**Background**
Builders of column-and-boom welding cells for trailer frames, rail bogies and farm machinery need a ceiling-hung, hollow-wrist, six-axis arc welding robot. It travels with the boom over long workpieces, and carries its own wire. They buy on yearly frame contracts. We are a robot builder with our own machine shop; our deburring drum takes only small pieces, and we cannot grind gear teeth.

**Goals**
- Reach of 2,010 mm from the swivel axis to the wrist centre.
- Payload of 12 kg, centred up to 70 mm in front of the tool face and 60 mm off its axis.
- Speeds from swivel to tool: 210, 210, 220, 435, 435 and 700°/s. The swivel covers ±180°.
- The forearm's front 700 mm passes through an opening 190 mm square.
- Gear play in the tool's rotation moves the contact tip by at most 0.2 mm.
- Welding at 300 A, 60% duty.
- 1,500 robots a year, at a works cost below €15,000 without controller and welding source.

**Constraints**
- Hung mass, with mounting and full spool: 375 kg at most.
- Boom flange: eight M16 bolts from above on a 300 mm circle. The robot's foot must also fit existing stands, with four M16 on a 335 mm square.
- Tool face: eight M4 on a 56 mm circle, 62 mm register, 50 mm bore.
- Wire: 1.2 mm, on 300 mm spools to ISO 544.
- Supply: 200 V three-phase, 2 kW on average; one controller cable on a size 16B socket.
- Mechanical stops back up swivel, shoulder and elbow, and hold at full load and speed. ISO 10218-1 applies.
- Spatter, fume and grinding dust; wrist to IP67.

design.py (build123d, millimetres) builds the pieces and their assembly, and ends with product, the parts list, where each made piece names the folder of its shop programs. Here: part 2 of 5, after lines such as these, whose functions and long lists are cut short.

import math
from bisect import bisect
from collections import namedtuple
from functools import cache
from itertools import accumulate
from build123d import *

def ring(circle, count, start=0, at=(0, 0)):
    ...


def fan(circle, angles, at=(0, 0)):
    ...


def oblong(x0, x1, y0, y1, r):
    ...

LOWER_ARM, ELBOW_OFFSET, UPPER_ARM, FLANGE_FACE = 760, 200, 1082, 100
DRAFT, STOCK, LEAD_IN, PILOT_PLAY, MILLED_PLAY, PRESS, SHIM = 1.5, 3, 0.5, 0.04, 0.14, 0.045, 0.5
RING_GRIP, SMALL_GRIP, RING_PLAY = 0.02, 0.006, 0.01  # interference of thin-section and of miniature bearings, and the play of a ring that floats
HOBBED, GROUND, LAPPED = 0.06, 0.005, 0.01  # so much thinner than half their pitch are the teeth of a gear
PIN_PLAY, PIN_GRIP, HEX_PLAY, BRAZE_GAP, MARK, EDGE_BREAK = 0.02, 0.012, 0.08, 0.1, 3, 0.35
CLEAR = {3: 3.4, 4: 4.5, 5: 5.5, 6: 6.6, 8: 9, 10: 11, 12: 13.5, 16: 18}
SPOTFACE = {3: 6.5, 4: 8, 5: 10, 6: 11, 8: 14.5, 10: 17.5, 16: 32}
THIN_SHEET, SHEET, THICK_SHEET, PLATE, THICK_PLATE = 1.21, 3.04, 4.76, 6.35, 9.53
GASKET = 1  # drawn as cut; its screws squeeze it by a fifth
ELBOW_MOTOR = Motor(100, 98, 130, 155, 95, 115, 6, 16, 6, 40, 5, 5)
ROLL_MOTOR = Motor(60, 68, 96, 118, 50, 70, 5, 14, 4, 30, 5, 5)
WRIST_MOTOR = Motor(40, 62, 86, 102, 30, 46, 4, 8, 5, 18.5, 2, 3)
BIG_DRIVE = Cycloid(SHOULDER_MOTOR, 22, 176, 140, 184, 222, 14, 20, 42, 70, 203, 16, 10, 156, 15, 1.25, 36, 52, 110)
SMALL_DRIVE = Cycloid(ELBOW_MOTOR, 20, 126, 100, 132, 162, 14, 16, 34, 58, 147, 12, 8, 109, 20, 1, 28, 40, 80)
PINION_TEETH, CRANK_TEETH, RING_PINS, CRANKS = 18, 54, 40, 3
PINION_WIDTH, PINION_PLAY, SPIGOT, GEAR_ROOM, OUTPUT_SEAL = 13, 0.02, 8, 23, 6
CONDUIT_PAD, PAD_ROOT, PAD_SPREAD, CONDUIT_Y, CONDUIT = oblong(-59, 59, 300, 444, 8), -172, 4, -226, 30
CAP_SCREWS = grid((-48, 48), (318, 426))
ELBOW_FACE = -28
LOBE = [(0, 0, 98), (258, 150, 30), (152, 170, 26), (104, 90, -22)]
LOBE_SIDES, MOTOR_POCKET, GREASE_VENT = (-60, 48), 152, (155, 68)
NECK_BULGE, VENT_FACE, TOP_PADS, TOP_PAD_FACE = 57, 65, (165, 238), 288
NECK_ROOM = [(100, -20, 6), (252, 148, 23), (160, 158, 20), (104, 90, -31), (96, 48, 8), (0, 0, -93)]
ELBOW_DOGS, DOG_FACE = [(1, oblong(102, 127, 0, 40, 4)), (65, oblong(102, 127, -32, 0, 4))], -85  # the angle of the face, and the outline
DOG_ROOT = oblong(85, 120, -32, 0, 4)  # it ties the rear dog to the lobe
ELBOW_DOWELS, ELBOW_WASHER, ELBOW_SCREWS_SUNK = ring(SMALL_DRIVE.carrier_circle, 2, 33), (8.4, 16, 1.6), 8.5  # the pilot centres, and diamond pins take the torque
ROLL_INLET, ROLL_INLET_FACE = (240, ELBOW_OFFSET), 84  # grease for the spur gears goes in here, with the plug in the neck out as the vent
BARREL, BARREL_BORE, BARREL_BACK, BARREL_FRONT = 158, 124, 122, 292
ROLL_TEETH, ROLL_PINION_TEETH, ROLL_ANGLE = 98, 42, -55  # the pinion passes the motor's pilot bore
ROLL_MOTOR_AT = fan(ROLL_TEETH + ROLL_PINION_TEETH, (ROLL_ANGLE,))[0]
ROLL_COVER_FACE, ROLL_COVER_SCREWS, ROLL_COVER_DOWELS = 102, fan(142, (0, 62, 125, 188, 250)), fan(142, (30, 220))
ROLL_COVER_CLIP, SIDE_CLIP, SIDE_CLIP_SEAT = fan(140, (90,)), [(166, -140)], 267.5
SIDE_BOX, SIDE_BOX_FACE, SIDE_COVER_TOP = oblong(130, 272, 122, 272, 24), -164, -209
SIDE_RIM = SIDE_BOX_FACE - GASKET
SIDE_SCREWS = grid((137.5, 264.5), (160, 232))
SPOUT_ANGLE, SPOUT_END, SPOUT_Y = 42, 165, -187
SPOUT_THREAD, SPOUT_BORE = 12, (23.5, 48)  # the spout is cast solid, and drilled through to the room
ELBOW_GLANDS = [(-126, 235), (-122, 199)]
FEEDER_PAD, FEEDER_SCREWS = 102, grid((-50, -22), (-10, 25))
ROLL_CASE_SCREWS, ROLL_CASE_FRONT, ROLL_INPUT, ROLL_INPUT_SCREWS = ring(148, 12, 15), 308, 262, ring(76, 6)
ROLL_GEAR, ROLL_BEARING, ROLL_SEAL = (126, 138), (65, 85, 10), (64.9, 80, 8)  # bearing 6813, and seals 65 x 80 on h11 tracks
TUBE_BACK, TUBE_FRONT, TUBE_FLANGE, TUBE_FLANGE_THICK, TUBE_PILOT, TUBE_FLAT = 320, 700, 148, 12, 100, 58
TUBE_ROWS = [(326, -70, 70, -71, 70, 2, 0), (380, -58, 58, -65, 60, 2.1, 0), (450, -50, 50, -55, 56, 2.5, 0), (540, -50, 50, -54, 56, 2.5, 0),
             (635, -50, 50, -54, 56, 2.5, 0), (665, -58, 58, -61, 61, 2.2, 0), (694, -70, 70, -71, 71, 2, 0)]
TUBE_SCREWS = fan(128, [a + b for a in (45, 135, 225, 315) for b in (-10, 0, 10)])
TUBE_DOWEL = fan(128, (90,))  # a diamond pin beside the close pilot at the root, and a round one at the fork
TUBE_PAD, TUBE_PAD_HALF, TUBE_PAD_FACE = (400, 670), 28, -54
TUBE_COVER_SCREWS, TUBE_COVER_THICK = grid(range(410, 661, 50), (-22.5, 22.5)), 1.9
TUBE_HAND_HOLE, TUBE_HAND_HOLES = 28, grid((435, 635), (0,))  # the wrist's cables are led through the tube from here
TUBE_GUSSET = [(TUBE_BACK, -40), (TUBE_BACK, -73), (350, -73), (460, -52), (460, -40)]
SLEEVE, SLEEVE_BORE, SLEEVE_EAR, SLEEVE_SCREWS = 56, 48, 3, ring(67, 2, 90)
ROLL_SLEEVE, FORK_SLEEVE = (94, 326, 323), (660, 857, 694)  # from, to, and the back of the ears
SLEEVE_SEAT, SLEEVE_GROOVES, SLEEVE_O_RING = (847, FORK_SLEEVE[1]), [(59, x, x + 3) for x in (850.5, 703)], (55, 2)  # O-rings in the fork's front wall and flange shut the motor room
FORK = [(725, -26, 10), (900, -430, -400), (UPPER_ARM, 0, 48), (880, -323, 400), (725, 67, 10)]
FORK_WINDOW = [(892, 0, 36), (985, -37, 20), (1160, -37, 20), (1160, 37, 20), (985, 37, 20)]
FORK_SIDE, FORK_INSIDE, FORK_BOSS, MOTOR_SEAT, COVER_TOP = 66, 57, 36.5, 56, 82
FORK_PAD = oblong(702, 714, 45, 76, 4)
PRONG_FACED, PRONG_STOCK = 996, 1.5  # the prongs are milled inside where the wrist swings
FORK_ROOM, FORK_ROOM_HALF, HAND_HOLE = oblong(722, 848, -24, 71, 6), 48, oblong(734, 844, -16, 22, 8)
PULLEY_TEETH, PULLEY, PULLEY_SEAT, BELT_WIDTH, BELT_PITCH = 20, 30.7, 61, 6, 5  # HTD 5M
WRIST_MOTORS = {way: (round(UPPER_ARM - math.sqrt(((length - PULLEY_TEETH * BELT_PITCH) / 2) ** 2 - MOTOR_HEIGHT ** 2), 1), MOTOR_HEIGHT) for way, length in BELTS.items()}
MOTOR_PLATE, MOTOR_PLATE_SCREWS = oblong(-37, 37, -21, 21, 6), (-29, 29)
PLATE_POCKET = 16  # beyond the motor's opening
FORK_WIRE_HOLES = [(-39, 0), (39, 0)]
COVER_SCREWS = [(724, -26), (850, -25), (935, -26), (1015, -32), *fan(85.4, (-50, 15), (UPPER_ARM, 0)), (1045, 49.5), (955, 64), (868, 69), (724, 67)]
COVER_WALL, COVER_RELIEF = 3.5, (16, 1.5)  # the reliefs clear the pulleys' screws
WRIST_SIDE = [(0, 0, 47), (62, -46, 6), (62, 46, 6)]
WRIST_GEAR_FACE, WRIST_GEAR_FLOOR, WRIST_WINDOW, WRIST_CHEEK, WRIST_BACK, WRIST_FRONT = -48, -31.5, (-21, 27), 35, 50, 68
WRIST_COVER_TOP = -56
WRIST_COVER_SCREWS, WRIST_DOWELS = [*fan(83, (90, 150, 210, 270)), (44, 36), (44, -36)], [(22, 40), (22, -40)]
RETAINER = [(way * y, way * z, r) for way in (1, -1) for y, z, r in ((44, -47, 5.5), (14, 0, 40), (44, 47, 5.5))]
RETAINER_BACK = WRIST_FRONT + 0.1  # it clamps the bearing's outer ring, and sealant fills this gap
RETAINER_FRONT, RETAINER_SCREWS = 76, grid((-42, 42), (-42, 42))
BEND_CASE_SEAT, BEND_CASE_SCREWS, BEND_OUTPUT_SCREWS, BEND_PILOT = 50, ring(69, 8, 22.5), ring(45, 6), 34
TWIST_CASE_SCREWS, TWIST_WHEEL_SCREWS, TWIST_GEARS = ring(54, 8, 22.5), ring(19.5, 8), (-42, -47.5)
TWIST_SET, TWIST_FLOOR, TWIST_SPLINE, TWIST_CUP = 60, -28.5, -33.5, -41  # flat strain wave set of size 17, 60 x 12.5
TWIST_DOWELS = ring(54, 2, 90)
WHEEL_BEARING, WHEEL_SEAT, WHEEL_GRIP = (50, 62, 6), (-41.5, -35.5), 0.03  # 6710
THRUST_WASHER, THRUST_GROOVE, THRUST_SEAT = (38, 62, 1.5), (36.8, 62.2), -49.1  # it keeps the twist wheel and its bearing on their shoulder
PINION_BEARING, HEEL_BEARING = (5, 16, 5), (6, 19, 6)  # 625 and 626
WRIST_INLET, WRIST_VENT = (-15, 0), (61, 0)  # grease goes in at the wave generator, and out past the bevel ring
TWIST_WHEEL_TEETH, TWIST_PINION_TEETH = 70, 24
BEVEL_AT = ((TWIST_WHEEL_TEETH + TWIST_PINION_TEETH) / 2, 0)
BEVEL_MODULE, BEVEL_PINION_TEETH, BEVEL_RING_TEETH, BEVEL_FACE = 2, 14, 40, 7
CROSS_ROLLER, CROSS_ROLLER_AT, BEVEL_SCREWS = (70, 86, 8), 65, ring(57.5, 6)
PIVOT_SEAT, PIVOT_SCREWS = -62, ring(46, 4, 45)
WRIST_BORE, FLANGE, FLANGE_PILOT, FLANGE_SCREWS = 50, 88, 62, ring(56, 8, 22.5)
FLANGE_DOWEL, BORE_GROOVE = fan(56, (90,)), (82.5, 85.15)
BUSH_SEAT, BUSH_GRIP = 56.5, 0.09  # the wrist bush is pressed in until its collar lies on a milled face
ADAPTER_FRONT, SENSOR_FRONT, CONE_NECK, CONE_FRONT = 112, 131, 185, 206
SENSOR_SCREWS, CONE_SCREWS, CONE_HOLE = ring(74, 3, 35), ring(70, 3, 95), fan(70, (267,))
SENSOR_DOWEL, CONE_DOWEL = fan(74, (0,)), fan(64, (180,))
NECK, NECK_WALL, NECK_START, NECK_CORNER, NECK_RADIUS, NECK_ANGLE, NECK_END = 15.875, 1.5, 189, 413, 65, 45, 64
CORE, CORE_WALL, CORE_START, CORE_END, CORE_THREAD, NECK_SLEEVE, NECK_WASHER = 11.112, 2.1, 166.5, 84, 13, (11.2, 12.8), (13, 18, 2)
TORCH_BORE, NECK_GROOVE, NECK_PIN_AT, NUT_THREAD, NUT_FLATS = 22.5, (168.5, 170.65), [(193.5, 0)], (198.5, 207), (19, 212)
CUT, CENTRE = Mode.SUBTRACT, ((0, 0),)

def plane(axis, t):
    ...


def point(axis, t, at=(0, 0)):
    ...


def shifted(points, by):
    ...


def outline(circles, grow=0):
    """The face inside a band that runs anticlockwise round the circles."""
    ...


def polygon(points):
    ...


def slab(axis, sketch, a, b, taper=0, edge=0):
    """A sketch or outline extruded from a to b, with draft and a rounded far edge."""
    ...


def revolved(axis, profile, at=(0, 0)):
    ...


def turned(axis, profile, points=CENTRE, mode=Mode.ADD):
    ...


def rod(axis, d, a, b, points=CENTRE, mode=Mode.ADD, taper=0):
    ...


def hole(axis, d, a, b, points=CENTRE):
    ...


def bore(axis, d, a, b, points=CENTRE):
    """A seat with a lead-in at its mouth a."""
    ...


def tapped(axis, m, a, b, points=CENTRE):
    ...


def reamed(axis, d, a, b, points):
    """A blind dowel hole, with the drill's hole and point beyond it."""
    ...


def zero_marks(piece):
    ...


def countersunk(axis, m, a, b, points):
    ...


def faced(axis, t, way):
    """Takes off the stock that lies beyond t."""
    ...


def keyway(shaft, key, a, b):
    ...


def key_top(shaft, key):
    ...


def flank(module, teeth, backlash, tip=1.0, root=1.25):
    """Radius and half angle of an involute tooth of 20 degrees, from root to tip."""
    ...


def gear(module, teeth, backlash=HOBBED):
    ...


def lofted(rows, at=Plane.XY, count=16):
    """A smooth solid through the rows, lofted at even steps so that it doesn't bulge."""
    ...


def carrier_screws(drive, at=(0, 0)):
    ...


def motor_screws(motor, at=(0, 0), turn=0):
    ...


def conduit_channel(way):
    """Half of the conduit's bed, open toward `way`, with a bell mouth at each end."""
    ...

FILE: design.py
@cache
def conduit_cap_casting():
    with BuildPart() as cap:
        add(slab("Y", CONDUIT_PAD, CONDUIT_Y, CONDUIT_Y - 8, 3))
        loft([cap.faces().sort_by(Axis.Y)[0], plane("Y", CONDUIT_Y - 26) * outline(oblong(-30, 30, 312, 432, 8))], ruled=True)
        add(conduit_channel(1), mode=CUT)
    return cap.part


def make_conduit_cap():
    with BuildPart() as cap:
        add(conduit_cap_casting())
        hole("Y", CLEAR[6], CONDUIT_Y, CONDUIT_Y - 30, CAP_SCREWS)
        hole("Y", SPOTFACE[6], CONDUIT_Y - 10, CONDUIT_Y - 30, CAP_SCREWS)
    return cap.part


# ---------------------------------------------------------------- Elbow

ROLL_AXIS = (0, ELBOW_OFFSET)


@cache
def elbow_outer():
    back, front = BARREL_BACK - STOCK, BARREL_FRONT + STOCK
    with BuildPart() as cove:  # the side box flows into the neck
        loft([plane("Y", y) * outline(SIDE_BOX, grow) for y, grow in ((-58, 24), (-64, 10), (-74, 1.5), (-90, -3))])
        add(slab("Y", outline(LOBE, -11), -50, -95, 2), mode=Mode.INTERSECT)
    with BuildPart() as barrel:
        rod("X", BARREL, back, front, [ROLL_AXIS])
        turned("X", [(0, back), (72, back), (72, 165), (56, 185), (0, 200)], shifted([ROLL_MOTOR_AT], ROLL_AXIS))
        add(slab("Z", polygon([(back, 0), (back + 1.5, -80), (front - 1.5, -80), (front, 0), (front - 1.5, 80), (back + 1.5, 80)]), 0, 300), mode=Mode.INTERSECT)
    with BuildPart() as housing:
        for y in LOBE_SIDES:
            add(slab("Y", LOBE, 0, y, 2, 10))
        add([cove.part, barrel.part])
        add(slab("Y", SIDE_BOX, 0, SIDE_BOX_FACE - STOCK, 1.1))
        for y in (-24, 38):
            add(slab("Y", oblong(-62, -8, 60, FEEDER_PAD + STOCK, 5), 0, y, 2))
        for x in TOP_PADS:
            for y in (-20, 30):
                add(slab("Y", oblong(x - 11, x + 11, 260, TOP_PAD_FACE, 4), 0, y, 2))  # pads for the user's fittings
        add(slab("Y", outline(NECK_ROOM, 3), LOBE_SIDES[1] - 7, NECK_BULGE, 12, 4))
        rod("Y", 30, 40, VENT_FACE, [GREASE_VENT], taper=5)  # boss of the vent
        rod("Y", 24, 70, ROLL_INLET_FACE, [ROLL_INLET], taper=5)
        for angle, dog in ELBOW_DOGS:
            add(Rot(Y=-angle) * slab("Y", dog, 0, DOG_FACE, 1.1, 2))
        add(Rot(Y=-ELBOW_DOGS[1][0]) * slab("Y", DOG_ROOT, 0, LOBE_SIDES[0] + 1, 1.1))
        add(slab("Y", [(0, 0, MOTOR_POCKET / 2)], LOBE_SIDES[1], ELBOW_FACE + SMALL_DRIVE.wall + STOCK, 2, 3), mode=CUT)
        add(slab("Y", [(0, 0, 84)], LOBE_SIDES[0], ELBOW_FACE - STOCK, 2, 3), mode=CUT)
        rod("Y", SMALL_DRIVE.spigot - 2 * STOCK, ELBOW_FACE - STOCK, 0, mode=CUT, taper=2)
    return housing.part


@cache
def elbow_rooms():
    """The gear room in the barrel and neck, and the dry room in the side box"""
    land, wide = BARREL_BORE - 2 * STOCK, BARREL - 18
    with BuildPart() as gears:
        turned("X", [(0, 110), (BARREL_BORE, 110), (BARREL_BORE, 142), (wide, 155), (wide, 260), (land, 273), (land, 305), (0, 305)], [ROLL_AXIS])
        turned("X", [(0, 110), (60, 110), (60, 162), (44, 180), (0, 190)], shifted([ROLL_MOTOR_AT], ROLL_AXIS))
        add(slab("Y", NECK_ROOM, LOBE_SIDES[0] + 11, LOBE_SIDES[1] - 11))
        add(slab("Y", NECK_ROOM, LOBE_SIDES[1] - 11, NECK_BULGE - 11, 30))
    with BuildPart() as wires:
        add(slab("Y", outline(SIDE_BOX, -11), SIDE_BOX_FACE - 10, -66, DRAFT, 4))
        hole("X", BARREL + 2, 100, 300, [ROLL_AXIS])
        hole("Y", 15, SIDE_BOX_FACE - 10, -60, SIDE_SCREWS)
    return gears.part, wires.part


def make_elbow_housing():
    seat = ELBOW_FACE + SMALL_DRIVE.wall
    with BuildPart() as housing:
        add(elbow_outer())
        add(list(elbow_rooms()), mode=CUT)
        hole("Y", 136, ELBOW_FACE - 10, ELBOW_FACE)
        hole("Y", 138, seat, seat + 10)
        bore("Y", SMALL_DRIVE.spigot, ELBOW_FACE, seat)
        bore("Y", ELBOW_MOTOR.pilot, seat, seat - 5)
        reamed("Y", 8, ELBOW_FACE, ELBOW_FACE + 8, ELBOW_DOWELS)
        hole("Y", CLEAR[8], ELBOW_FACE, seat, carrier_screws(SMALL_DRIVE))
        hole("Y", ELBOW_WASHER[1] + 0.5, seat - ELBOW_SCREWS_SUNK - ELBOW_WASHER[2], seat, carrier_screws(SMALL_DRIVE))
        hole("Y", 6, ELBOW_FACE, seat, motor_screws(ELBOW_MOTOR))
        hole("Y", 10, 30, VENT_FACE, [GREASE_VENT])
        hole("Y", 10, 55, ROLL_INLET_FACE, [ROLL_INLET])
        faced("X", BARREL_FRONT, 1)
        bore("X", BARREL_BORE, BARREL_FRONT, BARREL_FRONT - 26, [ROLL_AXIS])
        tapped("X", 4, BARREL_FRONT, BARREL_FRONT - 11, shifted(ROLL_CASE_SCREWS, ROLL_AXIS))
        add(slab("X", oblong(-90, 90, 105.5, 290, 2), BARREL_BACK - 6, BARREL_BACK), mode=CUT)
        tapped("X", 5, BARREL_BACK, BARREL_BACK + 11.5, shifted(ROLL_COVER_SCREWS, ROLL_AXIS))
        reamed("X", 4, BARREL_BACK, BARREL_BACK + 8, shifted(ROLL_COVER_DOWELS, ROLL_AXIS))
        faced("Y", SIDE_BOX_FACE, -1)
        tapped("Y", 5, SIDE_BOX_FACE, SIDE_BOX_FACE + 12, SIDE_SCREWS)
        hole("X", 25, 125, 150, ELBOW_GLANDS)
        add(slab("Z", oblong(-70, 0, -30, 45, 2), FEEDER_PAD, FEEDER_PAD + 10), mode=CUT)
        tapped("Z", 6, FEEDER_PAD, FEEDER_PAD - 12, FEEDER_SCREWS)
        hole("Z", 25, SIDE_CLIP_SEAT, SIDE_CLIP_SEAT + 5, SIDE_CLIP)
        hole("Z", 6, SIDE_CLIP_SEAT, SIDE_CLIP_SEAT - 14, SIDE_CLIP)
        zero_marks("elbow housing")
    return housing.part


def spout_place():
    """The mouth of the elbow cover's spout, which looks at the elbow axis."""
    mouth = point("Y", SPOUT_Y, fan(2 * SPOUT_END, (SPOUT_ANGLE,))[0])
    return Location(Plane(mouth, x_dir=(0, 1, 0), z_dir=point("Y", SPOUT_Y) - mouth))


@cache
def elbow_cover_casting():
    def form(wall):
        add(slab("Y", outline(SIDE_BOX, -3 - wall), SIDE_RIM + 2, SIDE_RIM - 12 + wall / 2, 2))
        add(slab("Y", outline(SIDE_BOX, -3.6 - wall), SIDE_RIM - 12 + wall / 2, SIDE_COVER_TOP + wall, 24))

    with BuildPart() as room:
        form(5)
        rod("Y", 18, SIDE_COVER_TOP, SIDE_RIM + 2, [(x + math.copysign(2, 200 - x), z) for x, z in SIDE_SCREWS], CUT, 2)
    with BuildPart() as cover:
        form(0)
        add(slab("Y", Rot(Z=SPOUT_ANGLE) * outline(oblong(SPOUT_END - 3, SPOUT_END + 70, -23, 23, 5)), SIDE_RIM + 2, SIDE_COVER_TOP + 1, 2))
        add(room.part, mode=CUT)
    return cover.part


def make_elbow_cover():
    d, depth = SPOUT_BORE
    with BuildPart() as cover:
        add(elbow_cover_casting())
        faced("Y", SIDE_RIM, 1)
        hole("Y", CLEAR[5], SIDE_RIM, SIDE_COVER_TOP, SIDE_SCREWS)
        hole("Y", SPOTFACE[6], SIDE_RIM - 10, SIDE_COVER_TOP, SIDE_SCREWS)
        add(spout_place() * revolved("Z", [(0, 5), (38, 5), (38, 0), (25, 0), (25, -SPOUT_THREAD), (d, -SPOUT_THREAD), (d, -depth), (0, -depth - 0.3 * d)]), mode=CUT)
    return cover.part


def make_elbow_gasket():
    with BuildPart() as gasket:
        add(slab("Y", outline(SIDE_BOX, -3) - outline(SIDE_BOX, -11), SIDE_BOX_FACE, SIDE_RIM))
        rod("Y", 15, SIDE_BOX_FACE, SIDE_RIM, SIDE_SCREWS)
        add(slab("Y", outline(SIDE_BOX, -3), SIDE_BOX_FACE, SIDE_RIM), mode=Mode.INTERSECT)
        hole("Y", CLEAR[5], SIDE_BOX_FACE, SIDE_RIM, SIDE_SCREWS)
    return gasket.part


def roll_cover_outline():
    corners = motor_screws(ROLL_MOTOR, ROLL_MOTOR_AT, ROLL_ANGLE)
    return [(0, 0, BARREL / 2), (*corners[3], 11), (*corners[0], 11)]


def roll_cover_casting():
    back, front = ROLL_COVER_FACE - 1, BARREL_BACK + 1
    with BuildPart() as cover:
        add(slab("X", roll_cover_outline(), front, back, DRAFT))
        rod("X", ROLL_SEAL[1] - 5, back, front, mode=CUT, taper=3)
        rod("X", ROLL_MOTOR.pilot - 3, back, front, [ROLL_MOTOR_AT], CUT, 3)
    return cover.part


def make_roll_cover():
    with BuildPart() as cover:
        add(roll_cover_casting())
        faced("X", BARREL_BACK, 1)
        faced("X", ROLL_COVER_FACE, -1)
        hole("X", 6, ROLL_COVER_FACE, BARREL_BACK, ROLL_COVER_CLIP)
        bore("X", ROLL_BEARING[1] + RING_PLAY, BARREL_BACK, BARREL_BACK - ROLL_BEARING[2] - 0.5)
        bore("X", ROLL_SEAL[1], ROLL_COVER_FACE, ROLL_COVER_FACE + ROLL_SEAL[2])
        hole("X", ROLL_SEAL[1] - 2, ROLL_COVER_FACE, BARREL_BACK)
        bore("X", ROLL_MOTOR.pilot, ROLL_COVER_FACE, BARREL_BACK, [ROLL_MOTOR_AT])
        hole("X", 5, ROLL_COVER_FACE, BARREL_BACK, motor_screws(ROLL_MOTOR, ROLL_MOTOR_AT, ROLL_ANGLE))
        hole("X", CLEAR[5], ROLL_COVER_FACE, BARREL_BACK, ROLL_COVER_SCREWS)
        hole("X", 4.02, ROLL_COVER_FACE, BARREL_BACK, ROLL_COVER_DOWELS)
    return cover.part


# ---------------------------------------------------------------- Upper arm

@cache
def arm_tube_outer():
    with BuildPart() as tube:
        add(lofted(TUBE_ROWS, count=14))
        for end, way in ((TUBE_BACK, 1), (TUBE_FRONT, -1)):
            inner = end + way * (TUBE_FLANGE_THICK + 1)
            turned("X", [(0, end - way * 4.5), (TUBE_FLANGE, end - way * 2), (TUBE_FLANGE, inner), (0, inner + way * 4)])
            add(slab("Z", oblong(*TUBE_PAD, TUBE_PAD_FACE - STOCK, -30, 2), 0, way * TUBE_PAD_HALF, DRAFT))
        add(slab("Z", oblong(TUBE_BACK + 6, 460, -9, 9, 5), -45, -74, 5) & slab("Y", polygon(TUBE_GUSSET), -10, 10))
    return tube.part


@cache
def arm_tube_room():
    mouth = TUBE_PILOT - 2 * STOCK
    return revolved("X", [(0, TUBE_BACK - 50), (mouth, TUBE_BACK - 48), (mouth, TUBE_BACK + 40), (86, 440), (86, 640), (mouth, TUBE_FRONT - 25), (mouth, TUBE_FRONT + 48), (0, TUBE_FRONT + 50)])


def make_arm_tube():
    with BuildPart() as tube:
        add(arm_tube_outer())
        add(arm_tube_room(), mode=CUT)
        for end, way in ((TUBE_BACK, 1), (TUBE_FRONT, -1)):
            faced("X", end, -way)
            bore("X", TUBE_PILOT, end, end + way * 8)
            hole("X", CLEAR[5], end, end + way * (TUBE_FLANGE_THICK + 1), TUBE_SCREWS)
        reamed("X", 5, TUBE_BACK, TUBE_BACK + 6, TUBE_DOWEL)
        reamed("X", 5 + PIN_PLAY, TUBE_FRONT, TUBE_FRONT - 7, TUBE_DOWEL)
        flat = slab("X", polygon([(-60, TUBE_FLAT), (60, TUBE_FLAT), (60, 90), (-60, 90)]), TUBE_BACK + TUBE_FLANGE_THICK, TUBE_FRONT - TUBE_FLANGE_THICK)
        add([flat.rotate(Axis.X, a) for a in (45, 135, 225, 315)], mode=CUT)  # pockets for the screw heads
        add(slab("Y", polygon([(x, z) for x, way in zip(TUBE_PAD, (1, -1)) for z in (50 * way, -50 * way)]), TUBE_PAD_FACE, -80), mode=CUT)
        tapped("Y", 4, TUBE_PAD_FACE, TUBE_PAD_FACE + 7.5, TUBE_COVER_SCREWS)
        hole("Y", TUBE_HAND_HOLE, TUBE_PAD_FACE, -30, TUBE_HAND_HOLES)
        zero_marks("arm tube")
    return tube.part


def make_tube_cover():
    outside = TUBE_PAD_FACE - TUBE_COVER_THICK
    with BuildPart() as cover:
        add(slab("Y", oblong(TUBE_PAD[0] + 2, TUBE_PAD[1] - 2, -TUBE_PAD_HALF, TUBE_PAD_HALF, 5), TUBE_PAD_FACE, outside))
        hole("Y", CLEAR[4], TUBE_PAD_FACE, outside, TUBE_COVER_SCREWS)
    return cover.part


@cache
def fork_outer():
    with BuildPart() as fork:
        for way in (1, -1):
            add(slab("Y", FORK, 0, way * (FORK_SIDE + 2), 1.1))
        turned("X", [(0, TUBE_FRONT - 7), (TUBE_FLANGE, TUBE_FRONT - 4.5), (TUBE_FLANGE, TUBE_FRONT + 18), (128, 730), (76, 775), (72, 880), (0, 882)])
        add(slab("Y", FORK_PAD, 0, 46, 2, 2))
        for way in (1, -1):  # pockets that even out the roots of the prongs
            add(slab("Y", oblong(858, 904, -14, 56, 9), way * (FORK_SIDE + 2), way * 46, 3, 3), mode=CUT)
    return fork.part


def motor_opening(way, grow=0):
    x, z = WRIST_MOTORS[way]
    return oblong(x - 24 - grow, x + 24 + grow, z - 21.5, z + 21.5, 3 + grow / 8)


@cache
def fork_rooms():
    """The window between the prongs, and the motor room with its openings."""
    with BuildPart() as window:
        add(slab("Z", FORK_WINDOW, -100, 110))
        hole("Y", 93, FORK_BOSS - PRONG_STOCK, FORK_SIDE, [(UPPER_ARM, 0)])
        add(slab("Y", oblong(PRONG_FACED, 1140, -70, 80, 2), -FORK_SIDE, PRONG_STOCK - FORK_INSIDE) & fork_outer(), mode=CUT)
    with BuildPart() as room:
        add(slab("Y", FORK_ROOM, -FORK_ROOM_HALF, FORK_ROOM_HALF))
        turned("X", [(0, 660), (SLEEVE - 6, 661), (SLEEVE - 6, 712), (104, 712), (104, 730), (62, 772), (60, SLEEVE_SEAT[0]),
                     *((SLEEVE - 4, x) for x in SLEEVE_SEAT), (SLEEVE + 3, SLEEVE_SEAT[1]), (SLEEVE + 3, 885), (0, 885)])
        for way in (1, -1):
            add(slab("Y", motor_opening(way), way * 40, way * (FORK_SIDE + 2)))
            add(slab("Y", HAND_HOLE, way * 40, way * 90, DRAFT))
    return window.part, room.part


def make_fork():
    nose = (UPPER_ARM, 0)
    with BuildPart() as fork:
        add(fork_outer())
        for room in fork_rooms():
            add(room, mode=CUT)
        add(slab("Y", oblong(PRONG_FACED, 1140, -70, 80, 2), -FORK_INSIDE, FORK_BOSS), mode=CUT)
        faced("X", TUBE_FRONT - 3, -1)
        turned("X", [(TUBE_PILOT - MILLED_PLAY - 1, TUBE_FRONT - 3), (TUBE_PILOT - MILLED_PLAY, TUBE_FRONT - 2.5), (TUBE_PILOT - MILLED_PLAY, TUBE_FRONT), (160, TUBE_FRONT), (160, TUBE_FRONT - 3)], mode=CUT)
        bore("X", SLEEVE + 0.2, TUBE_FRONT - 3, SLEEVE_SEAT[1] + 1)
        for groove in SLEEVE_GROOVES:
            hole("X", *groove)
        hole("X", 16, TUBE_FRONT - 3, 714, FORK_WIRE_HOLES)
        hole("X", 3, TUBE_FRONT - 3, 714, SLEEVE_SCREWS)
        tapped("X", 5, TUBE_FRONT, TUBE_FRONT + 10, TUBE_SCREWS)
        reamed("X", 5, TUBE_FRONT, TUBE_FRONT + 6, TUBE_DOWEL)
        zero_marks("fork")
        for way, (x, z) in WRIST_MOTORS.items():
            add(slab("Y", polygon([(600, -90), (1200, -90), (1200, 90), (600, 90)]), way * FORK_SIDE, way * 90) - slab("X", Face.make_rect(300, 300), 500, TUBE_FRONT + 14), mode=CUT)
            add(slab("Y", motor_opening(way, PLATE_POCKET), way * FORK_SIDE, way * MOTOR_SEAT), mode=CUT)
            hole("Y", 4, way * MOTOR_SEAT, way * (FORK_ROOM_HALF - 2), [(x + dx, z) for dx in MOTOR_PLATE_SCREWS])
            tapped("Y", 4, way * FORK_SIDE, way * (FORK_SIDE - 10.5), COVER_SCREWS)
        hole("Y", 77, BEND_CASE_SEAT, FORK_SIDE, [nose])
        bore("Y", 62, BEND_CASE_SEAT, 30, [nose])
        hole("Y", 56.5, PIVOT_SEAT, -FORK_SIDE, [nose])
        bore("Y", 26, PIVOT_SEAT, -50, [nose])
        tapped("Y", 3, BEND_CASE_SEAT, BEND_CASE_SEAT - 10, shifted(BEND_CASE_SCREWS, nose))
        hole("Y", 3, PIVOT_SEAT, -50, shifted(PIVOT_SCREWS, nose))
    return fork.part

@cache
def fork_cover_casting(way):
    rim = FORK_SIDE + GASKET
    with BuildPart() as room:
        add(slab("Y", outline(FORK, -5), way * (rim - 1), way * (COVER_TOP - COVER_WALL), 5, 2))
        rod("Y", 15, way * COVER_TOP, way * (rim - 1), COVER_SCREWS, CUT, 3)
    with BuildPart() as cover:
        add(slab("Y", outline(FORK, -1.2), way * (rim - 1), way * COVER_TOP, 5, 5))
        add(room.part, mode=CUT)
    return cover.part


def fork_cover(way):
    rim = FORK_SIDE + GASKET
    with BuildPart() as cover:
        add(fork_cover_casting(way))
        faced("Y", way * rim, -way)
        hole("Y", CLEAR[4], way * rim, way * COVER_TOP, COVER_SCREWS)
        hole("Y", 9.5, way * (rim + 8), way * COVER_TOP, COVER_SCREWS)
        hole("Y", COVER_RELIEF[0], way * rim, way * (COVER_TOP - COVER_WALL + COVER_RELIEF[1]), [WRIST_MOTORS[way], (UPPER_ARM, 0)])
    return cover.part


def make_left_fork_cover():
    return fork_cover(1)


def make_right_fork_cover():
    return fork_cover(-1)


# ---------------------------------------------------------------- Wrist

@cache
def wrist_casting():
    front, (right, left) = WRIST_FRONT + 2, WRIST_WINDOW
    with BuildPart() as wrist:
        add(slab("Y", [WRIST_SIDE[0], (80, -47.5, 6), (80, 47.5, 6)], -60, 60))
        plan = [(front, WRIST_GEAR_FACE - 4), (front, 52.5), (WRIST_BACK, 52), (WRIST_BACK, WRIST_CHEEK + 3.5), (-50, WRIST_CHEEK + 1), (-50, left + 0.5),
                (WRIST_BACK - 4, left - 1.5), (WRIST_BACK, left - 5.5), (WRIST_BACK, right + 5.5), (WRIST_BACK - 4, right + 1.5), (-50, right - 0.5), (-50, WRIST_GEAR_FACE - 1)]
        add(slab("Z", polygon(plan), -60, 60), mode=Mode.INTERSECT)
        add(slab("X", [*RETAINER[:3], (-60, 47, 5.5), (-60, -47, 5.5)], front, -50, 1.1), mode=Mode.INTERSECT)
        rod("X", WRIST_BORE - 20, front, 40, mode=CUT, taper=2)
        rod("X", 78, front, BUSH_SEAT + 1.5, mode=CUT, taper=3)
    return wrist.part


def make_wrist_body():
    with BuildPart() as wrist:
        add(wrist_casting())
        faced("X", WRIST_FRONT, 1)
        faced("Y", WRIST_GEAR_FACE, -1)
        add(slab("Y", polygon([(-60, -60), (WRIST_BACK, -60), (WRIST_BACK, 60), (-60, 60)]), WRIST_CHEEK, 60), mode=CUT)
        bore("X", CROSS_ROLLER[1], WRIST_FRONT, CROSS_ROLLER_AT)
        hole("X", 83, WRIST_FRONT, BUSH_SEAT)
        hole("X", WRIST_BORE, WRIST_FRONT, 40)
        hole("Y", TWIST_WHEEL_TEETH + 4, WRIST_GEAR_FACE, WHEEL_SEAT[0])
        bore("Y", WHEEL_BEARING[1] - WHEEL_GRIP, *WHEEL_SEAT)
        hole("Y", TWIST_SET, WHEEL_SEAT[1], TWIST_FLOOR)
        bore("Y", PINION_BEARING[1] - RING_PLAY, TWIST_FLOOR, TWIST_FLOOR + 5)
        hole("Y", 12, TWIST_FLOOR, TWIST_FLOOR + 5.5)
        hole("Y", 6, TWIST_FLOOR, -18, [WRIST_INLET])
        hole("Z", 6, 35, 60, [WRIST_VENT])
        hole("Y", 35, WRIST_GEAR_FACE, WRIST_GEAR_FLOOR, [BEVEL_AT])
        bore("Y", PINION_BEARING[1], WRIST_GEAR_FLOOR, WRIST_GEAR_FLOOR + 5, [BEVEL_AT])
        hole("Y", 12, WRIST_GEAR_FLOOR, WRIST_GEAR_FLOOR + 5.5, [BEVEL_AT])
        hole("Y", 3, TWIST_FLOOR, -18, TWIST_CASE_SCREWS)
        reamed("Y", 3, TWIST_FLOOR, TWIST_FLOOR + 4, TWIST_DOWELS)
        tapped("Y", 3, WRIST_GEAR_FACE, WRIST_GEAR_FACE + 9, WRIST_COVER_SCREWS)
        reamed("Y", 3, WRIST_GEAR_FACE, WRIST_GEAR_FACE + 6, WRIST_DOWELS)
        bore("Y", BEND_PILOT, WRIST_CHEEK, 20)
        hole("Y", 55, WRIST_WINDOW[1] + 1, 20)
        hole("Y", CLEAR[4], WRIST_CHEEK, 20, BEND_OUTPUT_SCREWS)
        tapped("X", 4, WRIST_FRONT, WRIST_FRONT - 10, RETAINER_SCREWS)
        zero_marks("wrist body")
    return wrist.part


def gear_cover_casting():
    with BuildPart() as cover:
        add(slab("Y", WRIST_SIDE, WRIST_GEAR_FACE + 1, WRIST_COVER_TOP - 1, DRAFT))
        rod("Y", 26, WRIST_COVER_TOP - 1, WRIST_GEAR_FACE + 1, mode=CUT, taper=3)
    return cover.part


def make_wrist_gear_cover():
    with BuildPart() as cover:
        add(gear_cover_casting())
        faced("Y", WRIST_GEAR_FACE, 1)
        faced("Y", WRIST_COVER_TOP, -1)
        bore("Y", 32 - RING_GRIP, WRIST_COVER_TOP, WRIST_COVER_TOP + 7)  # bearing 6804
        hole("Y", 29, WRIST_COVER_TOP, WRIST_GEAR_FACE)
        bore("Y", HEEL_BEARING[1], WRIST_GEAR_FACE, WRIST_GEAR_FACE - HEEL_BEARING[2], [BEVEL_AT])
        hole("Y", 14, WRIST_GEAR_FACE, WRIST_GEAR_FACE - HEEL_BEARING[2] - 0.4, [BEVEL_AT])
        turned("Y", [(d, y) for d, way in zip(THRUST_GROOVE, (1, -1)) for y in (WRIST_GEAR_FACE, THRUST_SEAT)[::way]], mode=CUT)
        countersunk("Y", 3, WRIST_COVER_TOP, WRIST_GEAR_FACE, WRIST_COVER_SCREWS)
        hole("Y", 3.02, WRIST_COVER_TOP, WRIST_GEAR_FACE, WRIST_DOWELS)
    return cover.part


def retainer_casting():
    with BuildPart() as retainer:
        add(slab("X", RETAINER, WRIST_FRONT - 1, RETAINER_FRONT, 2, 1.5))
        rod("X", 78, RETAINER_FRONT, WRIST_FRONT - 1, mode=CUT, taper=3)
    return retainer.part


def make_bearing_retainer():
    with BuildPart() as retainer:
        add(retainer_casting())
        faced("X", RETAINER_BACK, -1)
        bore("X", CROSS_ROLLER[1], RETAINER_BACK, CROSS_ROLLER_AT + CROSS_ROLLER[2])
        hole("X", 81, WRIST_FRONT, RETAINER_FRONT)  # lip seal 75 x 81
        hole("X", CLEAR[4], WRIST_FRONT, RETAINER_FRONT, RETAINER_SCREWS)
        hole("X", SPOTFACE[4], RETAINER_FRONT - 4, RETAINER_FRONT, RETAINER_SCREWS)
        zero_marks("retainer")
    return retainer.part


# ---------------------------------------------------------------- Gears, shafts and sleeves

def input_pinion_profile(drive):
    motor, seat, tip, c = drive.motor, drive.motor.shaft + PINION_PLAY, drive.module * (PINION_TEETH + 2), LEAD_IN
    mouth, floor, end = motor.seat - drive.wall + 1, motor.tip - drive.wall, drive.end + PINION_WIDTH
    stem, relief, through = int(drive.module * (PINION_TEETH - 2.5)), 2 * key_top(motor.shaft, motor.key) + 1.4, CLEAR[motor.end_screw]
    return [(motor.shaft + 2 * c, mouth), (drive.hub - 2, mouth), (drive.hub, mouth + 2), (drive.hub, floor + 4), (tip, floor + 12), (tip, drive.end - 16), (stem, drive.end - 16), (stem, drive.end),
            (tip, drive.end), (tip, end - c), (tip - 2 * c, end), (through, end), (through, floor), (relief, floor), (relief, floor - 4), (seat, floor - 4), (seat, mouth + c)]


def cut_teeth(axis, module, teeth, a, b, backlash=HOBBED):
    add(slab(axis, outline([(0, 0, module * (teeth / 2 + 2))]) - gear(module, teeth, backlash), a, b), mode=CUT)


def input_pinion(drive):
    with BuildPart() as pinion:
        turned("Z", input_pinion_profile(drive))
        cut_teeth("Z", drive.module, PINION_TEETH, drive.end - 4, drive.end + PINION_WIDTH)
        keyway(drive.motor.shaft, drive.motor.key, -drive.wall, drive.motor.tip - drive.wall - 3)
    return pinion.part


def make_big_pinion():
    return input_pinion(BIG_DRIVE)


def make_elbow_pinion():
    return input_pinion(SMALL_DRIVE)


def blank(bore_d, d, a, b, c=LEAD_IN):
    """A ring with a lead-in at each end of its bore."""
    lead = math.copysign(c, b - a)
    return [(bore_d + 2 * c, a), (d, a), (d, b), (bore_d + 2 * c, b), (bore_d, b - lead), (bore_d, a + lead)]


ROLL_PINION_FACES, ROLL_PINION_BORE, ROLL_PINION_MOUTH = [x - ROLL_COVER_FACE for x in ROLL_GEAR], ROLL_MOTOR.shaft + PINION_PLAY, 8
# The screw draws the floor of the pinion's bore onto the end of the motor's shaft
ROLL_PINION = [(15, ROLL_PINION_MOUTH), (26, ROLL_PINION_MOUTH), (26, ROLL_PINION_FACES[0]), *((ROLL_PINION_TEETH + 2, z) for z in ROLL_PINION_FACES), (CLEAR[5], ROLL_PINION_FACES[1]),
               (CLEAR[5], ROLL_MOTOR.tip), (20, ROLL_MOTOR.tip), (20, ROLL_MOTOR.tip - 4), (ROLL_PINION_BORE, ROLL_MOTOR.tip - 4), (ROLL_PINION_BORE, ROLL_PINION_MOUTH + LEAD_IN)]
ROLL_TRACK, ROLL_JOURNAL = (103, 111.5), 65.01  # the seal's track is hardened to 56 HRC, and ground free of lead
ROLL_PILOT = 64 - PILOT_PLAY
ROLL_SHAFT = [(58, 103), (60, 101), (63, 101), *((ROLL_SEAL[0], x) for x in ROLL_TRACK), (ROLL_JOURNAL, 112.5), (ROLL_JOURNAL, BARREL_BACK), (70, BARREL_BACK),
              (70, BARREL_BACK + 0.5), (88, BARREL_BACK + 0.5), (88, ROLL_GEAR[0]), (ROLL_TEETH + 2, ROLL_GEAR[0]), (ROLL_TEETH + 2, ROLL_GEAR[1]),
              (66, ROLL_GEAR[1]), (66, ROLL_INPUT - 5), (90, ROLL_INPUT - 5), (90, ROLL_INPUT), (ROLL_PILOT, ROLL_INPUT), (ROLL_PILOT, ROLL_INPUT + 2), (63, ROLL_INPUT + 2.5), (58, ROLL_INPUT + 2.5)]
PULLEY_FLANGE, PULLEY_TOP = WRIST_MOTOR.seat + 6, WRIST_MOTOR.tip + 0.5
PULLEY_BLANK = [(8.6, WRIST_MOTOR.seat), (16, WRIST_MOTOR.seat), (16, PULLEY_FLANGE - 1), (36, PULLEY_FLANGE - 1), (36, PULLEY_FLANGE), (PULLEY, PULLEY_FLANGE), (PULLEY, PULLEY_TOP),
                (8.02, PULLEY_TOP), (8.02, WRIST_MOTOR.seat + 0.3)]
PIVOT = [(16.6, -49), (19, -49), (20 - RING_PLAY, -49.5), (20 - RING_PLAY, -56.5), (23, -56.5), (23, -57), (26 - PILOT_PLAY, -57.8), (26 - PILOT_PLAY, PIVOT_SEAT), (56, PIVOT_SEAT), (56, -65.5),
         (18, -65.5), (18, -60), (14, -60), (14, -59), (15.99, -59), (15.99, -53.8), (16.2, -53.5), (16.2, -49.3)]
TWIST_HEX, TWIST_HEX_END, TWIST_HUB, TWIST_NOSE = 6, -38.5, -31, PINION_BEARING[0] - RING_PLAY
TWIST_FLATS = TWIST_HEX - HEX_PLAY  # the wave generator floats on the hexagon, and centres itself in its spline
# The twist shaft has a bearing at each side of the wave generator: the pulley clamps the one in the pivot to its collar, and its nose floats in the one in the wrist body
TWIST_SHAFT = [(0, -23.8), (4.2, -23.8), (TWIST_NOSE, -24.3), (TWIST_NOSE, -31.3), (6.6, -32.1), (6.6, TWIST_HEX_END), (7.8, TWIST_HEX_END), (7.8, -52), (11, -52), (11, -54),
               (8 + SMALL_GRIP, -54), (8 + SMALL_GRIP, -59), (7.99, -60), (7.99, -74.2), (7.4, -74.5), (0, -74.5)]
TWIST_KEY = (-63, -73)
WHEEL_JOURNAL = WHEEL_BEARING[0] + 0.01
TWIST_WHEEL = [(46, WHEEL_SEAT[1]), (49.2, WHEEL_SEAT[1]), (WHEEL_JOURNAL, -36), (WHEEL_JOURNAL, WHEEL_SEAT[0]), (53.5, WHEEL_SEAT[0]), (53.5, TWIST_GEARS[0]),
               *((TWIST_WHEEL_TEETH + 2, y) for y in TWIST_GEARS), (11.02, TWIST_GEARS[1]), (11.02, TWIST_CUP - 0.3), (11.6, TWIST_CUP), (46, TWIST_CUP)]
TWIST_PINION = blank(12, TWIST_PINION_TEETH + 2, *TWIST_GEARS, 0.3)
TOOL_FLANGE = [(WRIST_BORE + 1, 69.5), (69, 69.5), (69.99, 70), (69.99, 73), (75, 73), (75, 77), (FLANGE, 77), (FLANGE, 94.5), (FLANGE - 1, 95), (FLANGE_PILOT - PILOT_PLAY, 95),
               (FLANGE_PILOT - PILOT_PLAY, FLANGE_FACE - 0.3), (FLANGE_PILOT - 0.6, FLANGE_FACE), (WRIST_BORE, FLANGE_FACE),
               (WRIST_BORE, BORE_GROOVE[1]), (53, BORE_GROOVE[1]), (53, BORE_GROOVE[0]), (WRIST_BORE, BORE_GROOVE[0]), (WRIST_BORE, 70)]
WRIST_BUSH = [(48.4, 48), (49.6, 48), (WRIST_BORE + BUSH_GRIP, 49), (WRIST_BORE + BUSH_GRIP, BUSH_SEAT), (51.4, BUSH_SEAT), (51.4, 58.5), (49.6, 58.5),
              (49.6, 86.5), (48.6, 88), (47.4, 88), (46.5, 86), (46.5, 50.5)]


def make_roll_pinion():
    with BuildPart() as pinion:
        turned("Z", ROLL_PINION)
        cut_teeth("Z", 1, ROLL_PINION_TEETH, *ROLL_PINION_FACES)
        keyway(ROLL_MOTOR.shaft, ROLL_MOTOR.key, 0, ROLL_MOTOR.tip - 3)
    return pinion.part


def make_roll_shaft():
    with BuildPart() as shaft:
        turned("X", ROLL_SHAFT)
        cut_teeth("X", 1, ROLL_TEETH, *ROLL_GEAR)
        hole("X", CLEAR[3], ROLL_INPUT - 5, ROLL_INPUT, ROLL_INPUT_SCREWS)
        hole("X", 5.8, BARREL_BACK, ROLL_GEAR[1], ROLL_INPUT_SCREWS)  # for the driver
    return shaft.part


PULLEY_GROOVE, PULLEY_GROOVE_CIRCLE = 3.175, 29.5


def make_pulley():
    with BuildPart() as pulley:
        turned("Z", PULLEY_BLANK)
        groove = slab("Z", [(PULLEY_GROOVE_CIRCLE / 2, 0, PULLEY_GROOVE / 2), (PULLEY / 2 + 1, 0, PULLEY_GROOVE / 2)], PULLEY_FLANGE, PULLEY_TOP)
        with PolarLocations(0, PULLEY_TEETH):
            add(groove, mode=CUT)
        keyway(WRIST_MOTOR.shaft, WRIST_MOTOR.key, 0, PULLEY_TOP)
    return pulley.part


def make_pulley_washer():
    with BuildPart() as washer:
        rod("Z", 36, PULLEY_TOP, PULLEY_TOP + THIN_SHEET)
        hole("Z", CLEAR[3], 0, 30)
    return washer.part


def make_pivot():
    with BuildPart() as pivot:
        turned("Y", PIVOT)
        countersunk("Y", 3, PIVOT[9][1], PIVOT_SEAT, PIVOT_SCREWS)
    return pivot.part


def twist_key(top):
    return slab("X", [(TWIST_KEY[0] - 1, 0, 1), (TWIST_KEY[1] + 1, 0, 1)], 2.8, top)


def make_twist_shaft():
    with BuildPart() as shaft:
        turned("Y", TWIST_SHAFT)
        add(slab("Y", outline([(0, 0, 6)]) - hexagon(TWIST_FLATS), TWIST_HUB, TWIST_HEX_END), mode=CUT)
        add(twist_key(6), mode=CUT)
        tapped("Y", 3, TWIST_SHAFT[-1][1], -67)
    return shaft.part


def hexagon(across):
    return polygon(ring(across / math.cos(math.pi / 6), 6))


def make_twist_wheel():
    with BuildPart() as wheel:
        turned("Y", TWIST_WHEEL)
        cut_teeth("Y", 1, TWIST_WHEEL_TEETH, *TWIST_GEARS, GROUND)
        countersunk("Y", 3, TWIST_GEARS[1], TWIST_CUP, TWIST_WHEEL_SCREWS)
    return wheel.part


def make_twist_pinion():
    """Its teeth come in grades 0.005 apart; the fitter takes the one that leaves 0.01 of backlash on the wrist's centres."""
    with BuildPart() as pinion:
        turned("Y", TWIST_PINION)
        cut_teeth("Y", 1, TWIST_PINION_TEETH, *TWIST_GEARS, GROUND)
    return pinion.part


# The bevel gears have stub teeth; their apex is the origin, and their teeth look down along z.
# They are lapped as a pair and shimmed to 0.02 of backlash: with the spur pair, 0.8 mrad at the flange and 0.07 at the contact tip.
BEVEL_TIP, BEVEL_ROOT = 0.75, 0.95
BEVEL_TOE = 1 - BEVEL_FACE / (BEVEL_MODULE / 2 * math.hypot(BEVEL_PINION_TEETH, BEVEL_RING_TEETH))


def back_cone(teeth, mate, height, size=1.0):
    """Diameter and z of a point so many modules above the pitch cone."""
    cone = math.atan2(teeth, mate)
    return BEVEL_MODULE * size * (teeth + 2 * height * math.cos(cone)), BEVEL_MODULE * size * (mate / 2 - height * math.sin(cone))


def bevel_gap(teeth, mate):
    cone = math.atan2(teeth, mate)
    virtual = teeth / math.cos(cone)
    side = flank(BEVEL_MODULE, virtual, LAPPED, BEVEL_TIP + 0.25, BEVEL_ROOT)
    pitch = BEVEL_MODULE * virtual / 2
    wires = []
    for size in (BEVEL_TOE - 0.06, 1.06):
        d, z = back_cone(teeth, mate, 0, size)
        at = Plane((d / 2, 0, z), x_dir=(math.cos(cone), 0, -math.sin(cone)), z_dir=(math.sin(cone), 0, math.cos(cone)))
        left, right = ([Vector(r * math.cos(math.pi / virtual - a) - pitch, way * r * math.sin(math.pi / virtual - a)) * size for r, a in side] for way in (1, -1))
        edges = [Edge.make_three_point_arc(*left[-5::2]), Edge.make_three_point_arc(*right[-5::2]), Edge.make_line(left[0], right[0]), Edge.make_line(left[-1], right[-1])]
        edges += [Edge.make_line(*left[:2]), Edge.make_line(*right[:2])] if len(side) > 5 else []
        wires.append(at * Wire.combine(edges)[0])
    return Solid.make_loft(wires, ruled=True)


def bevel_rim(teeth, mate):
    return [back_cone(teeth, mate, -1.2, BEVEL_TOE), back_cone(teeth, mate, BEVEL_TIP, BEVEL_TOE), back_cone(teeth, mate, BEVEL_TIP), back_cone(teeth, mate, -1.2)]


PINION_RIM, RING_RIM = bevel_rim(BEVEL_PINION_TEETH, BEVEL_RING_TEETH), bevel_rim(BEVEL_RING_TEETH, BEVEL_PINION_TEETH)
JOURNAL, HEEL_JOURNAL = PINION_BEARING[0] + SMALL_GRIP, HEEL_BEARING[0] + SMALL_GRIP
RING_BACK = CROSS_ROLLER_AT - BEVEL_AT[0] - SHIM  # a shim behind the ring, and one at each end of the pinion, set the mesh
BEVEL_PINION = [(0, 26.7), (4.4, 26.7), (JOURNAL, 27), (JOURNAL, 31.5 + SHIM), (7.5, 31.5 + SHIM), (7.5, PINION_RIM[1][1]), *PINION_RIM[1:], (20, 42), (12 + PRESS, 42), (12 + PRESS, 47), (11.4, 48 - SHIM),
                (HEEL_JOURNAL, 48 - SHIM), (HEEL_JOURNAL, 53.5), (5.4, 53.8), (0, 53.8)]
BEVEL_WEB = RING_RIM[0][1]
BEVEL_RING = [(WRIST_BORE, BEVEL_WEB), *RING_RIM, (RING_RIM[3][0], RING_BACK), (69.99, RING_BACK), (69.99, 21.5), (69, 22), (WRIST_BORE, 22)]


def make_bevel_pinion():
    with BuildPart() as pinion:
        turned("Z", BEVEL_PINION)
        with PolarLocations(0, BEVEL_PINION_TEETH):
            add(bevel_gap(BEVEL_PINION_TEETH, BEVEL_RING_TEETH), mode=CUT)
    return pinion.part


def make_bevel_ring():
    with BuildPart() as wheel:
        turned("Z", BEVEL_RING)
        with PolarLocations(0, BEVEL_RING_TEETH):
            add(bevel_gap(BEVEL_RING_TEETH, BEVEL_PINION_TEETH), mode=CUT)
        hole("Z", CLEAR[3], 0, 30, BEVEL_SCREWS)
    return wheel.part


def make_tool_flange():
    with BuildPart() as flange:
        turned("X", TOOL_FLANGE)
        tapped("X", 3, TOOL_FLANGE[0][1], 79, BEVEL_SCREWS)
        tapped("X", 4, FLANGE_FACE, FLANGE_FACE - 8, FLANGE_SCREWS)
        reamed("X", 4, FLANGE_FACE, FLANGE_FACE - 6, FLANGE_DOWEL)
        zero_marks("flange")
    return flange.part


def plain(axis, profile):
    with BuildPart() as piece:
        turned(axis, profile)
    return piece.part


def sleeve_bore(back, front):
    """It is narrowest in the middle, where the mould's two cores meet."""
    return [(SLEEVE - 2, back), (SLEEVE_BORE + 2.2, back + 2), (SLEEVE_BORE, (back + front) / 2), (SLEEVE_BORE + 2.2, front - 2), (SLEEVE - 2, front)]


def cable_sleeve(back, front, ears):
    with BuildPart() as guide:
        turned("X", [(0, back), (SLEEVE, back), (SLEEVE, front - 2), (SLEEVE - 2 * LEAD_IN, front), (0, front)])
        add(slab("X", [c for at in SLEEVE_SCREWS for c in ((*at, 4.5), (0, 0, SLEEVE / 2 + 2))], ears, ears + SLEEVE_EAR))
        turned("X", [(0, back), *sleeve_bore(back, front), (0, front)], mode=CUT)
        hole("X", CLEAR[3], ears, ears + SLEEVE_EAR, SLEEVE_SCREWS)
    return guide.part


def make_wrist_bush():
    """It closes the gear room toward the bore: it is tight in the wrist body, and the flange's seal runs on its front end."""
    return plain("X", WRIST_BUSH)


def make_roll_sleeve():
    return cable_sleeve(*ROLL_SLEEVE)


def make_fork_sleeve():
    return cable_sleeve(*FORK_SLEEVE)


# ---------------------------------------------------------------- Torch

ADAPTER = [(FLANGE_PILOT + 1, 95.5), (FLANGE - 1, 95.5), (FLANGE, 96), (FLANGE, ADAPTER_FRONT - 0.5), (FLANGE - 1, ADAPTER_FRONT), (41, ADAPTER_FRONT), (40, ADAPTER_FRONT - 0.5),
           (40, FLANGE_FACE), (FLANGE_PILOT, FLANGE_FACE), (FLANGE_PILOT, 96)]
CONE = [(45, SENSOR_FRONT), (86, SENSOR_FRONT), (86, 137), (36, CONE_NECK - 6), (36, CONE_FRONT), (30.5, CONE_FRONT), (29.5, CONE_FRONT - 0.5), (29.5, 165), (44, 150), (44, SENSOR_FRONT + 0.5)]
CONE_SEAT = 139
BUSH = [(20, 166), (28.6, 166), (29.58, 167), (29.58, CONE_FRONT), (36, CONE_FRONT), (36, 208.5), (35, 209), (24, 209), (24, 196), (TORCH_BORE, 196), (TORCH_BORE, 170), (20, 170)]
# The nut's cone centres the ferrule, and drives the plug into the seat's taper of 1 in 4, which carries the current
NECK_SEAT = [(12, 150), (19, 150), (19.9, 150.5), (19.9, 170), (21.8, 170), (TORCH_BORE + 0.08, 171), (TORCH_BORE + 0.08, 184), (17, 184), (14, 172), (11.2, 172),
             (11.2, NECK_GROOVE[1]), (13.5, NECK_GROOVE[1]), (13.5, NECK_GROOVE[0]), (11.2, NECK_GROOVE[0]), (11.2, 166), (10.3, 166), (10.3, 165), (12, 165)]
PLUG_FRONT = NECK_START - NECK_WASHER[2]
NECK_PLUG = [(CORE + BRAZE_GAP, 173), (14.25, 173), (17.25, 185), (17.25, PLUG_FRONT), (CORE + BRAZE_GAP, PLUG_FRONT)]
FERRULE = [(NECK + BRAZE_GAP, NECK_START), (21.4, NECK_START), (22.4, NECK_START + LEAD_IN), (22.4, 197.5), (17.4, 200), (NECK + BRAZE_GAP, 200)]
FERRULE_SLOT, SLOT_FLOOR = [(x, 0, 2 + PIN_PLAY / 2) for x in (NECK_START - 4, NECK_PIN_AT[0][0] + 1)], -9
NECK_NUT = [(20.4, NUT_THREAD[0]), (22.4, NUT_THREAD[0]), (24, 199.3), (24, NUT_THREAD[1]), (21.9, NUT_THREAD[1]), (21.9, 209.5), (25.4, 209.5), (25.4, 211), (19.5, 220), (16.2, 220), (16.2, 200.6)]
# The front end lies along z, from the corner of the neck
NOZZLE_HOLDER = [(NECK + BRAZE_GAP, 49), (18.2, 49), (19.5, 50.5), (19.5, 68), (20.5, 68), (20.5, 71), (16.4, 71), (16.4, 73), (18, 73), (18, 81.3), (16.6, 82),
                 (12.9, 82), (12.9, NECK_END), (NECK + BRAZE_GAP, NECK_END)]
DIFFUSER = [(4.2, 73), (6.4, 73), (8, 74), (8, 81.5), (6.3, 81.5), (6.3, CORE_END), (12, CORE_END), (12, 97), (10, 100), (6, 100), (6, 91), (5, 91), (5, 88), (4.2, 87.8)]
DIFFUSER_HOLES = 89.5
CONTACT_TIP = [(1.4, 94), (3.6, 92.5), (4.8, 92.5), (6, 93), (6, 99), (4.6, 99), (4.6, 100), (7.9, 100), (7.9, 114), (4.5, 120.5), (1.4, 120.5)]  # M6 x 28, for 1.2 mm wire
INSULATOR = [(18, 71), (21.06, 71), (21.06, 87), (20.4, 88), (18, 88)]  # M18 x 1, so that the nozzle screws off to change the tip
NOZZLE = [(21.5, 71), (22.5, 71), (23.5, 71.5), (23.5, 96), (22.5, 98), (21, 98), (20, 108), (17.5, 124), (14.5, 124), (16.5, 108), (16.5, 88), (21, 88), (21, 72)]


def make_adapter():
    with BuildPart() as adapter:
        turned("X", ADAPTER)
        hole("X", CLEAR[4], FLANGE_FACE, ADAPTER_FRONT, FLANGE_SCREWS)
        hole("X", SPOTFACE[4], FLANGE_FACE + 6, ADAPTER_FRONT, FLANGE_SCREWS)
        hole("X", 6, 90, ADAPTER_FRONT, SENSOR_SCREWS)
        hole("X", 4 + PIN_PLAY, FLANGE_FACE, ADAPTER_FRONT, FLANGE_DOWEL)
        reamed("X", 4, ADAPTER_FRONT, ADAPTER_FRONT - 6, SENSOR_DOWEL)
    return adapter.part


def make_torch_cone():
    with BuildPart() as cone:
        turned("X", CONE)
        hole("X", CLEAR[4], SENSOR_FRONT, CONE_NECK, CONE_SCREWS + CONE_HOLE)
        hole("X", SPOTFACE[4], CONE_SEAT, CONE_NECK, CONE_SCREWS)
        reamed("X", 4, SENSOR_FRONT, SENSOR_FRONT + 6, CONE_DOWEL)
        hole("Y", 4, 0, -20, NECK_PIN_AT)
    return cone.part


def make_torch_bush():
    with BuildPart() as bush:
        turned("X", BUSH)
        hole("Y", 4 + PIN_PLAY, 0, -20, NECK_PIN_AT)
    return bush.part


def make_neck_seat():
    return plain("X", NECK_SEAT)


def make_neck_plug():
    return plain("X", NECK_PLUG)


def make_neck_ferrule():
    with BuildPart() as ferrule:
        turned("X", FERRULE)
        add(slab("Y", FERRULE_SLOT, SLOT_FLOOR, -15), mode=CUT)  # the cone's pin clocks the neck here
    return ferrule.part


def nut_flats():
    return outline(oblong(-NUT_FLATS[0] / 2, NUT_FLATS[0] / 2, -15, 15, 1))


def make_neck_nut():
    with BuildPart() as nut:
        turned("X", NECK_NUT)
        add(slab("X", outline([(0, 0, 20)]) - nut_flats(), NUT_FLATS[1], 225), mode=CUT)
    return nut.part


NECK_TANGENT = NECK_RADIUS * math.tan(math.radians(NECK_ANGLE / 2))
NECK_FRONT = Pos(X=NECK_CORNER) * Rot(Y=90 - NECK_ANGLE)
